Installers of small office and shop networks need to put a few pieces of 19 inch equipment on a wall where a cabinet won't fit. They want an open, fixed wall rack for four units of patch panels, switches and power strips. One person hangs it with a screwdriver. It arrives ready to hang, on timber studs at 16 inch centres. Cables come from above, from below or out of the wall behind, and the building's earth lead may arrive on either side. The rack lives indoors, in dry rooms, and must not rust there.

The maker is a sheet-metal shop, with €5,000 at most for new tooling. Volume is 4,000 a year.

| Need | Target or limit |
|---|---|
| Equipment | EIA-310, four units of 44.45 mm; hole columns 465.1 mm apart; clear opening 450 mm or more; panels 482.6 mm wide |
| Equipment fixing | M6 cage nuts: 9.5 mm square holes, in material 1.5 to 2.5 mm thick |
| Equipment depth | 300 mm in any unit, with 35 mm behind it for cables |
| Cables through the wall | 48, each 7 mm in diameter |
| Load | 20 kg, even if all of it hangs at the front; sag 2 mm at most, no permanent set |
| Handling, empty | 100 N in any direction wherever a hand can grip, no permanent set |
| Wall fixing | 5 mm screws with 12 to 13 mm flange heads, in columns 406.4 mm apart |
| Earth | M5 ring terminal, 1 mm thick; 0.1 ohm at most from any metal piece of the rack, at 25 A |
| Wall space | 550 mm wide, 220 mm high, 400 mm deep |
| Mass | 5 kg at most |
| Works cost | €25 at most |

## Design

**1. What the rack has to resist**

The equipment hangs by its front panels, so its weight acts far from the wall. The brief's 20 kg is 196 N. At 350 mm from the wall that is 196 × 0.35 = 69 N·m.

The second case is the empty rack being handled. A 100 N sideways push on one rail, 349 mm from the back sheet, gives 35 N·m at the rear corner.

**2. One folded U, open at top, bottom and front**

Seen from above, the frame is a U: a back, two sides, and two rails turned inwards at the front. I weigh two other layouts.

- Two separate side brackets use less metal. The installer would then have to set the rails 465.1 mm apart on the wall, and the rack would not arrive ready to hang.
- Feet turned outwards from the sides can't use studs 406.4 mm apart, because the sides must stand outside the 450 mm opening. The next pair is 812.8 mm apart, beyond the 550 mm of wall space.

A back bolted to its sides would work, but each coated joint would need its own earth bond and more labour. A single blank keeps the earth path in continuous metal and suits the €25 aim.

The frame is 498 wide, 350 deep and 182 high. Its flanges stand 178 apart, for four units of 177.8. The back's inner face is 348 behind the rail faces.

**3. 2 mm steel**

Cage nuts accept 1.5 to 2.5 mm. The whole rack weighs 4.5 kg in 2 mm sheet; in 2.5 mm it would be about 4.5 × 1.25 = 5.6 kg, over the limit.

The weakest steel is beside the upper keyholes. I estimate 140 to 150 MPa there with 20 kg at the rail faces. DC01 may yield at 140 MPa, so it could take a set. The frame is therefore HC260LA, a cold-rolled steel with a guaranteed yield of at least 240 MPa: 240 / 150 = 1.6 times the estimate. In 1.5 mm sheet, plate bending raises the stress by (2/1.5)² to about 250 MPa or more, past even that.

Aluminium would be lighter, but at a third of the stiffness an estimated 0.6 mm of sag becomes 1.8 mm, close to the limit, and the sheet costs more. The brace is stressed less and is DC01. Both folded pieces have a black powder coat, about 70 microns thick.

**4. Corners that don't fold up**

The rear bend alone is 174.6 × 2 mm between its corner reliefs, a section modulus of 116 mm³. The sideways push gives 34,900 / 116 = 300 MPa if one side takes it, and 150 MPa if both share it. The first exceeds the frame's 240 MPa.

So the back and sides have flanges 22 mm wide, top and bottom, joined at four welded rear mitres. The corner's modulus rises to about 560 mm³ and the stress falls to about 60 MPa, even with one side alone. The mitres are cut with a 0.5 mm root gap.

At the front, the side flanges are cut back at 45 degrees so that the rails can fold past them.

**5. Rails between two limits**

The opening is 451 mm. That leaves 1 mm over the standard and a 2.2 mm web beside the square holes, just over one sheet thickness, which punching needs. The holes are punched at 9.65 and finish at about 9.5 once coated.

Stamped ticks mark the unit boundaries. They run from 239 to 245 mm off centre, so 3.7 mm still shows beside a fitted panel.

**6. Hanging it alone**

With plain holes the installer would hold the rack while driving the first screw. Keyholes let the screws go in first. The 14 mm eye passes a 13 mm head, and the 6.5 mm slot, 6.36 coated, laps a centred 12 mm head by 2.8 mm a side. The rack drops 10 mm onto the shanks, and tightening the screws stops it lifting off.

The slots run both ways from the eye, so the rack also hangs upside down. That moves the earth point to the other side.

The keyhole rows are 100 mm apart. Seated, the upper screws are about 147 mm above the lower edge of the flat back, so each is pulled by 69 / 0.147 / 2 = about 230 N, before the rack's own weight.

Two cable slots of 130 × 30 lie between the keyholes. They give 7,400 mm² for 48 cables, which fill 1,850 mm².

**7. A brace that turns over**

A brace across the top, near the front, holds the rails at their spacing. Two screws at each end, 30 mm apart, resist racking; a single screw would act as a hinge.

A hand will grip it. At 100 N in mid-span, over 473 mm between screws, the moment is 11.8 N·m. A flat 48 × 2 strip would see 370 MPa. Lips that make it 11 mm deep bring this down to about 95 MPa.

The holes are 4.5 mm, 4.36 coated. Round M4 screws they let the spacing vary by about 0.36 mm either way at the brace. The rails stand further from the rear corners, so there it is 0.36 × 349 / 271 = about 0.46 mm, and no setting gauge is needed.

Lips down, the brace would turn its smooth bends towards cables from above, but the lips would hang 6.9 mm into the top unit, starting 54 mm behind the rail faces. The brief wants 300 mm in any unit, so the brace ships lips up, with the lips' top edges rounded to 0.5 mm for those cables. Over a shallow patch panel it can be turned lips down, in the same holes.

**8. Earth through a coated frame**

A masked bare patch would rust. Instead, an M5 × 16 stud is clinched into bare steel and its thread is capped during coating. A toothed flange nut seats on the sheet; the ring terminal, plain washer, spring washer and terminal nut follow. With a 1 mm terminal the stack is 12.9 mm on 14 mm of stud. The stud ends 8 mm clear of a 450 mm wide equipment body.

Toothed washers under the four brace screws cut through the coat and bond the brace either way up.

**Making 4,000 a year**

- **Frame:** turret punched from a blank of about 1,230 × 220, then ten bends, TIG welded mitres and powder coat. A blanking die this long would not fit a €5,000 tooling budget. The turret also stamps the ticks. Reliefs of 3.7 mm clear the 3.5 mm outer bend radius where bends cross.
- **Brace:** turret punched, lip edges rounded, two bends, powder coat. Its lips stop 9.5 mm short of the frame's flanges, so its ends lie flat.
- **Bought:** four M4 clinch nuts, four M4 × 8 pan-head screws, four toothed washers, the earth stud with its nuts and washers, and a 16 mm earth label.

**Order of assembly**

1. Punch and deburr both pieces, and round the edges of the brace's lips.
2. Fold the frame's flanges, then its rails, then the two rear corners. Fold the brace.
3. Weld the mitres in a jig located on the rail holes, and grind them flush.
4. Press in the clinch nuts and the earth stud.
5. Plug the nuts, cap the stud, coat both pieces, and ink the ticks white.
6. Lay on the brace, lips up, and drive its screws through the toothed washers.
7. Fit the earth nut, washers and terminal nut, and stick the label beside them.
8. Check rail spacing, squareness and earth continuity.

**Check against the brief**

| Target | Verdict |
|---|---|
| EIA-310 pattern, M6 cage nuts | Met for hole size and 2 mm sheet; columns 465.1 by dimension, to be tested at the rails' lower ends |
| Opening 450 | Not yet shown at the rails' upper ends: 450.9 coated, about 450.4 with screw play, which leaves 0.4 mm for the folds between screws and rails. Their tolerance must be worked out before release, and the opening widened if they need more. To be tested at the rails' lower ends, which rely on folding and are measured on each rack |
| 300 deep plus 35 | Met in all four units as shipped, with the brace lips up: 348 - 300 = 48 mm behind, about 44 at a 4 mm screw head. Cables from above or below pass the rear flanges, outside the units, through 350 - 22 - 300 = 28 mm: room for 48 side by side (336 mm of 454), but if the buyer, still to be asked, wants the 35 mm there too, these flanges must narrow to under 15 mm |
| 48 cables | Met: 25% fill |
| 20 kg, 2 mm sag, no set | To be tested: an estimated 140 to 150 MPa against a yield of at least 240, 1.6 times as much; sag estimated 0.6 mm |
| 100 N handling | To be tested; worked stresses are below 140 MPa |
| Wall fixing | Met: columns 406.4; a screwdriver hangs the rack, but the earth terminal's nut needs an 8 mm spanner |
| Earth terminal, either side | Met; upside down, the brace is at the bottom |
| 0.1 ohm | To be tested |
| Wall space | Met: 498 × 350 × 193, within 550 × 400 × 220 |
| Mass 5 kg | Met: 4.5 kg |
| No rust indoors | To be tested |
| €25 | Not costed; served by one sheet thickness, shared punches, a one-piece frame and standard fixings, but the frame's steel costs more than DC01. Sheet, welding, coating and bought parts must be added up before release |
| €5,000 tooling | Not costed; no dedicated die is needed, but the welding jig and any new punches are still to be priced |

The flat keyholes are the weak spot. With 20 kg all at the rail faces I estimate 140 to 150 MPa, and plain screw heads would make it worse, so the instructions call for flange heads of 12 to 13 mm. The frame's HC260LA has the yield to bear it, but springs back further than DC01, so the folds must be tried in it before the rack is released. The coated rails also insulate, so each piece of equipment keeps its own earth lead.

design.py (build123d, millimetres) builds the pieces and their assembly, and ends with product, the parts list, where each made piece names the folder of its shop programs. Its other words: bodies: what moves as one, the first standing still; joins: how the copies of a body hold; order: each copy with the way it comes from, and how far; stands: false if it is held, hung or bolted down; mounted: what a wall, door or bench holds; carries: the load of its use; yearly: how many are made in a year; spec: the ratings, loads, sizes and flows of such a product.

FILE: design.py
"""4U open wall rack for 19 inch equipment: a one-piece folded frame, a top brace and an earth point."""
from math import sqrt

from build123d import *


# Sheet
T = 2
BEND_R = 1.5  # inside
OUTER_R = BEND_R + T
CORNER_R = 2  # free corners of rails and brace

# Frame
WIDTH, DEPTH, HEIGHT = 498, 350, 182
FLANGE = 22
MITRE_GAP = 0.5  # root gap of a 2 mm butt weld, the mitre's whole length, ground flush; its filler isn't drawn
RELIEF = 3.7  # open corner where two bends cross

# Rails: EIA-310 19 inch posts, for M6 cage nuts
UNIT, UNITS = 44.45, 4
HOLE_PITCH = 15.875
COLUMNS = 465.1
SQUARE = 9.65  # as punched: 9.5 once coated
OPENING = 451
RAIL_HEIGHT = 179
SQUARE_Z = [(u - (UNITS - 1) / 2) * UNIT + k * HOLE_PITCH for u in range(UNITS) for k in (-1, 0, 1)]
TICK_L, TICK_W, TICK_DEPTH = 6, 0.8, 0.2  # inked white after coating
TICK_X = 242
END_TICK = 88.3  # the first and last stand just inside the rail's ends
TICK_Z = [-END_TICK, -UNIT, 0, UNIT, END_TICK]

# Back: keyholes for wall studs at 16 inch, and cable slots in the same two rows
WALL_STUDS = 406.4
ROWS = 100
EYE_D, KEY_L, KEY_W = 14, 25, 6.5  # for 5 mm wall screws with flange heads of 12 to 13
CABLE_L, CABLE_W = 130, 30

# Brace: its lips stand up, clear of the top unit; over a shallow panel it can be turned over, in the same holes
BRACE_L, BRACE_W = 490, 48
BRACE_Y = 78  # its middle, behind the rail faces
LIP_L, LIP_H = 435, 11
LIP_EDGE_R = 0.5  # for cables from above
SCREW_SPAN, SCREW_PITCH = 473, 30
CLEARANCE_D = 4.5  # close enough to set the rails' spacing without a gauge

# Brace screw: ISO 7045 M4 x 8
SCREW_D, SCREW_L, THREAD_PITCH = 4, 8, 0.7
HEAD_D, HEAD_H, HEAD_RIM, HEAD_TOP = 8, 3.1, 1.4, 4.9
CROSS_L, CROSS_W, CROSS_DEPTH = 4.4, 1, 2.2

# Under its head, a DIN 6797 A washer, whose teeth cut through the coat and earth the brace
TOOTHED_BORE, TOOTHED_D, TOOTHED_T = 4.3, 8, 0.5
TEETH, TOOTH_GAP = 8, 1.2

# Under the top flange, an M4 self-clinching nut
CLINCH_D, CLINCH_H, CLINCH_SHANK_D, CLINCH_SHANK_H = 7.9, 2, 5.4, 0.9

# Earth point: M5 self-clinching stud, DIN 6923 nut on the sheet, then the installer's M5 ring terminal,
# ISO 7089 washer, DIN 127 B spring washer and ISO 4032 nut
EARTH_Y, EARTH_Z = 268, 81
STUD_D, STUD_L, STUD_PITCH = 5, 16, 0.8  # from the side's outer face, in which its head lies flush
NUT_AF, NUT_CROWN, NUT_H = 8, 7.6, 4.7
FLANGE_NUT_D, FLANGE_NUT_H, FLANGE_NUT_RIM = 11.8, 5, 1
WASHER_BORE, WASHER_D, WASHER_T = 5.3, 10, 1
SPRING_BORE, SPRING_D, SPRING_T, SPRING_SPLIT = 5.1, 9.2, 1.2, 0.3  # pressed flat, from 2.4 free
LABEL_Y, LABEL_Z = 253, 73.5
LABEL_D, LABEL_T = 16, 0.2

UP = (Align.CENTER, Align.CENTER, Align.MIN)


def on_left_side(y, z, height=0):
    """A place on the inner face of the left side, with its z pointing into the rack."""
    return Location((T - WIDTH / 2 + height, y, z), (0, 90, 0))


def make_frame():
    """Back, sides, rails and flanges, folded from one blank; the origin is the middle of its box."""
    front, rail_root = -DEPTH / 2, WIDTH / 2 - RELIEF
    with BuildPart() as frame:
        Box(WIDTH, DEPTH, HEIGHT)
        fillet(frame.edges(), OUTER_R)
        with BuildPart(mode=Mode.SUBTRACT) as inside:
            Box(WIDTH - 2 * T, DEPTH - 2 * T, HEIGHT - 2 * T)
            fillet(inside.edges(), BEND_R)

        # Open top, bottom and front: the flanges are cut back at 45 degrees, and mitred at the rear
        with BuildSketch():
            Polygon((0, front), (rail_root, front), (rail_root, front + RELIEF), (WIDTH / 2 - FLANGE, front + FLANGE),
                    (WIDTH / 2 - FLANGE, DEPTH / 2 - FLANGE), (0, DEPTH / 2 - FLANGE), align=None)
            mirror(about=Plane.YZ)
        extrude(amount=HEIGHT / 2, both=True, mode=Mode.SUBTRACT)
        for side in (-1, 1):
            with Locations(*[(side * (WIDTH - FLANGE) / 2, (DEPTH - FLANGE) / 2, z) for z in (-HEIGHT / 2, HEIGHT / 2)]):
                Box(2 * FLANGE, MITRE_GAP, 2 * RELIEF, rotation=(0, 0, side * 45), mode=Mode.SUBTRACT)
        with Locations((0, 0, -HEIGHT / 2), (0, 0, HEIGHT / 2)), GridLocations(WIDTH, DEPTH, 2, 2):
            Box(2 * RELIEF, 2 * RELIEF, 2 * RELIEF, mode=Mode.SUBTRACT)

        # Rails, with their square holes and a tick at each unit's boundary
        with BuildSketch(Plane.XZ.offset(-front)) as rails:
            Rectangle(2 * rail_root, RAIL_HEIGHT)
            Rectangle(OPENING, RAIL_HEIGHT, mode=Mode.SUBTRACT)
            fillet(rails.vertices().filter_by_position(Axis.X, -COLUMNS / 2, COLUMNS / 2), CORNER_R)
            with GridLocations(COLUMNS, 0, 2, 1), Locations(*[(0, z) for z in SQUARE_Z]):
                Rectangle(SQUARE, SQUARE, mode=Mode.SUBTRACT)
        extrude(amount=-T)
        with BuildSketch(Plane.XZ.offset(-front)):
            with GridLocations(2 * TICK_X, 0, 2, 1), Locations(*[(0, z) for z in TICK_Z]):
                Rectangle(TICK_L, TICK_W)
        extrude(amount=-TICK_DEPTH, mode=Mode.SUBTRACT)

        # Double-ended keyholes and cable slots
        with BuildSketch(Plane.XZ.offset(-DEPTH / 2)):
            with GridLocations(WALL_STUDS, ROWS, 2, 2):
                Circle(EYE_D / 2)
                SlotOverall(KEY_L, KEY_W, rotation=90)
            with GridLocations(0, ROWS, 1, 2):
                SlotOverall(CABLE_L, CABLE_W)
        extrude(amount=T, mode=Mode.SUBTRACT)

        # Holes for the clinch nuts and the earth stud
        with Locations((0, front + BRACE_Y, HEIGHT / 2)), GridLocations(SCREW_SPAN, SCREW_PITCH, 2, 2):
            Hole(CLINCH_SHANK_D / 2, T)
        with Locations(on_left_side(front + EARTH_Y, EARTH_Z - HEIGHT / 2)):
            Hole(STUD_D / 2, T)
    return frame.part


def make_brace():
    """A shallow channel, lips up, whose flat ends lie on the frame at z = 0."""
    with BuildPart() as brace:
        with BuildSketch(Plane.YZ):
            with Locations((0, LIP_H)):
                RectangleRounded(BRACE_W, 2 * LIP_H, OUTER_R)
                RectangleRounded(BRACE_W - 2 * T, 2 * (LIP_H - T), BEND_R, mode=Mode.SUBTRACT)
            split(bisect_by=Plane.XZ.offset(-LIP_H), keep=Keep.TOP)
        extrude(amount=LIP_L / 2, both=True)
        fillet(brace.edges().group_by(Axis.Z)[-1], LIP_EDGE_R)
        with BuildSketch():
            RectangleRounded(BRACE_L, BRACE_W - 2 * OUTER_R, CORNER_R)
        extrude(amount=T)
        with GridLocations(SCREW_SPAN, SCREW_PITCH, 2, 2):
            Hole(CLEARANCE_D / 2)
    return brace.part


def make_brace_screw():
    with BuildPart() as screw:
        with BuildSketch(Plane.XZ):
            with BuildLine():
                Polyline((HEAD_TOP / 2, HEAD_H), (0, HEAD_H), (0, -SCREW_L), (SCREW_D / 2, -SCREW_L),
                         (SCREW_D / 2, 0), (HEAD_D / 2, 0), (HEAD_D / 2, HEAD_RIM))
                TangentArc((HEAD_D / 2, HEAD_RIM), (HEAD_TOP / 2, HEAD_H), tangent=(0, 1))
            make_face()
        revolve(axis=Axis.Z)
        chamfer(screw.edges().group_by(Axis.Z)[0], 0.6 * THREAD_PITCH)
        for plane in (Plane.XZ, Plane.YZ):
            with BuildSketch(plane):
                Polygon((-CROSS_L / 2, HEAD_H), (-CROSS_W, HEAD_H - CROSS_DEPTH), (CROSS_W, HEAD_H - CROSS_DEPTH),
                        (CROSS_L / 2, HEAD_H), align=None)
            extrude(amount=CROSS_W / 2, both=True, mode=Mode.SUBTRACT)
    return screw.part


def make_toothed_washer():
    # Its twisted teeth are drawn pressed flat
    with BuildPart() as washer:
        Cylinder(TOOTHED_D / 2, TOOTHED_T, align=UP)
        with PolarLocations(TOOTHED_D / 2, TEETH):
            Box(2 * TOOTH_GAP, TOOTH_GAP, TOOTHED_T, align=UP, mode=Mode.SUBTRACT)
        Hole(TOOTHED_BORE / 2)
    return washer.part


def make_clinch_nut():
    with BuildPart() as nut:
        Cylinder(CLINCH_D / 2, CLINCH_H, align=UP)
        with Locations((0, 0, -CLINCH_SHANK_H)):
            Cylinder(CLINCH_SHANK_D / 2, CLINCH_SHANK_H, align=UP)
        Hole(SCREW_D / 2)
    return nut.part


def make_earth_stud():
    # Its ribbed head, 6.5 across, and the groove that the sheet flows into lie within the sheet and aren't drawn
    with BuildPart() as stud:
        Cylinder(STUD_D / 2, STUD_L, align=UP)
        chamfer(stud.edges().group_by(Axis.Z)[-1], 0.75 * STUD_PITCH)
    return stud.part


def hexagon(height):
    """The body of an M5 nut, its top corners chamfered at 30 degrees."""
    with BuildPart() as body:
        with BuildSketch():
            RegularPolygon(NUT_AF / 2, 6, major_radius=False)
        extrude(amount=height)
        Cone(NUT_CROWN / 2 + sqrt(3) * height, NUT_CROWN / 2, height, align=UP, mode=Mode.INTERSECT)
        Hole(STUD_D / 2)
    return body.part


def make_earth_nut():
    # The toothed face under its flange is left plain
    with BuildPart() as nut:
        add(hexagon(FLANGE_NUT_H))
        Cylinder(FLANGE_NUT_D / 2, FLANGE_NUT_RIM, align=UP)
        with Locations((0, 0, FLANGE_NUT_RIM)):
            Cone(FLANGE_NUT_D / 2, NUT_AF / 2, FLANGE_NUT_RIM, align=UP)
        Hole(STUD_D / 2)
    return nut.part


def make_terminal_washer():
    with BuildPart() as washer:
        Cylinder(WASHER_D / 2, WASHER_T, align=UP)
        Hole(WASHER_BORE / 2)
    return washer.part


def make_spring_washer():
    with BuildPart() as washer:
        Cylinder(SPRING_D / 2, SPRING_T, align=UP)
        Hole(SPRING_BORE / 2)
        with Locations((SPRING_D / 2, 0, SPRING_T / 2)):
            Box(SPRING_D, SPRING_SPLIT, SPRING_D, rotation=(30, 0, 0), mode=Mode.SUBTRACT)
    return washer.part


def make_terminal_nut():
    return hexagon(NUT_H)


def make_earth_label():
    with BuildPart() as label:
        Cylinder(LABEL_D / 2, LABEL_T, align=UP)
    return label.part


if __name__ == "__main__":
    screw, toothed_washer, clinch_nut = make_brace_screw(), make_toothed_washer(), make_clinch_nut()
    fixings = [Location((0, BRACE_Y, HEIGHT)) * p for p in GridLocations(SCREW_SPAN, SCREW_PITCH, 2, 2)]
    assembly = Compound(children=[
        Location((0, DEPTH / 2, HEIGHT / 2)) * make_frame(),  # Frame-1
        Location((0, BRACE_Y, HEIGHT)) * make_brace(),  # Brace-1
        *[place * Location((0, 0, -T), (180, 0, 0)) * clinch_nut for place in fixings],  # Clinch nut
        *[place * Location((0, 0, T)) * toothed_washer for place in fixings],  # Toothed washer
        *[place * Location((0, 0, T + TOOTHED_T)) * screw for place in fixings],  # Brace screw
        on_left_side(EARTH_Y, EARTH_Z, -T) * make_earth_stud(),  # Earth stud-1
        on_left_side(EARTH_Y, EARTH_Z) * make_earth_nut(),  # Earth nut-1
        on_left_side(EARTH_Y, EARTH_Z, FLANGE_NUT_H) * make_terminal_washer(),  # Terminal washer-1
        on_left_side(EARTH_Y, EARTH_Z, FLANGE_NUT_H + WASHER_T) * make_spring_washer(),  # Spring washer-1
        on_left_side(EARTH_Y, EARTH_Z, FLANGE_NUT_H + WASHER_T + SPRING_T) * make_terminal_nut(),  # Terminal nut-1
        on_left_side(LABEL_Y, LABEL_Z) * make_earth_label(),  # Earth label-1
    ])

RATED_KG = 20
RATED_N = round(RATED_KG * 9.81)
FOUR = range(1, 5)

product = {
    "name": "4U wall mount network rack",
    "yearly": 4000,
    "pieces": {
        "Frame": {"folder": "frame", "material": "steel HC260LA", "finish": "black paint"},  # powder coat
        "Brace": {"folder": "brace", "material": "steel DC01", "finish": "black paint"},  # powder coat
        "Clinch nut": {"bought": f"CLINCH M{SCREW_D}", "finish": "zinc steel"},
        "Toothed washer": {"bought": f"toothed lock washer M{SCREW_D}, DIN 6797 A, black zinc plated",
                           "material": "spring steel", "finish": "blackened steel", "grams": 0.1},
        "Brace screw": {"bought": f"ISO7045 M{SCREW_D}x{SCREW_L}", "finish": "blackened steel"},
        "Earth stud": {"bought": f"STUD M{STUD_D}x{STUD_L}", "finish": "copper plated steel"},
        "Earth nut": {"bought": "serrated flange nut M5, class 8, copper plated, DIN 6923",
                      "material": "steel, class 8", "finish": "copper plated steel", "grams": 2.1,
                      "threads": [{"male": False, "d": STUD_D, "pitch": STUD_PITCH, "from": [0, 0, 0], "to": [0, 0, FLANGE_NUT_H]}]},
        "Terminal washer": {"bought": f"ISO7089 M{STUD_D}", "finish": "copper plated steel"},
        "Spring washer": {"bought": "spring lock washer M5, DIN 127 B, 5.1 x 9.2 x 1.2",
                          "material": "spring steel", "finish": "copper plated steel", "grams": 0.4},
        "Terminal nut": {"bought": f"ISO4032 M{STUD_D}", "finish": "copper plated steel"},
        "Earth label": {"bought": f"self-adhesive earth label {LABEL_D} mm, IEC 60417-5019, on a roll",
                        "material": "PET", "finish": "yellow plastic", "grams": 0.05},
    },
    "bodies": {"rack": ["Frame-1"]},
    # The frame is also TIG welded to itself, at its four mitres, in a jig before coating; a join takes two pieces
    "joins": [*[[f"Clinch nut-{i}", "Frame-1", "press"] for i in FOUR],
              ["Earth stud-1", "Frame-1", "press"],
              ["Earth label-1", "Frame-1", "glue"]],
    "order": [
        {"put": ["Frame-1"]},
        {"put": ["Clinch nut-1", "Clinch nut-2"], "path": [[0, 0, -20], [60, 0, 0]]},
        {"put": ["Clinch nut-3", "Clinch nut-4"], "path": [[0, 0, -20], [-60, 0, 0]]},
        {"put": ["Earth stud-1"], "from": [-1, 0, 0], "travel": 20},
        # Nuts and stud are clinched into bare steel; the frame is coated here, with their threads plugged and capped
        {"put": ["Brace-1"], "from": [0, 0, 1], "travel": 30},
        {"put": [f"Toothed washer-{i}" for i in FOUR], "from": [0, 0, 1], "travel": 20},
        {"put": [f"Brace screw-{i}" for i in FOUR], "from": [0, 0, 1], "travel": 20},
        *[{"put": [copy], "from": [1, 0, 0], "travel": 40}
          for copy in ("Earth nut-1", "Terminal washer-1", "Spring washer-1", "Terminal nut-1", "Earth label-1")],
    ],
    "stands": False,
    "mounted": ["Frame-1"],  # by its keyholes alone, on four wall screws that the installer drives
    "carries": [{"on": ["Frame-1"], "newtons": RATED_N}],  # equipment hangs on the rails alone, by cage nuts
    "spec": {
        "size": [WIDTH, DEPTH, HEIGHT + LIP_H],
        "grams": 4500,
        "rated_kg": RATED_KG,
        "mates": [["Frame-1", "rack 19 posts"], ["Earth stud-1", "M5"]],
        "loads": [{"on": "Frame-1", "newtons": RATED_N / 2, "way": [0, 0, -1], "at": [side * COLUMNS / 2, 0, HEIGHT / 2]}
                  for side in (-1, 1)],
    },
}
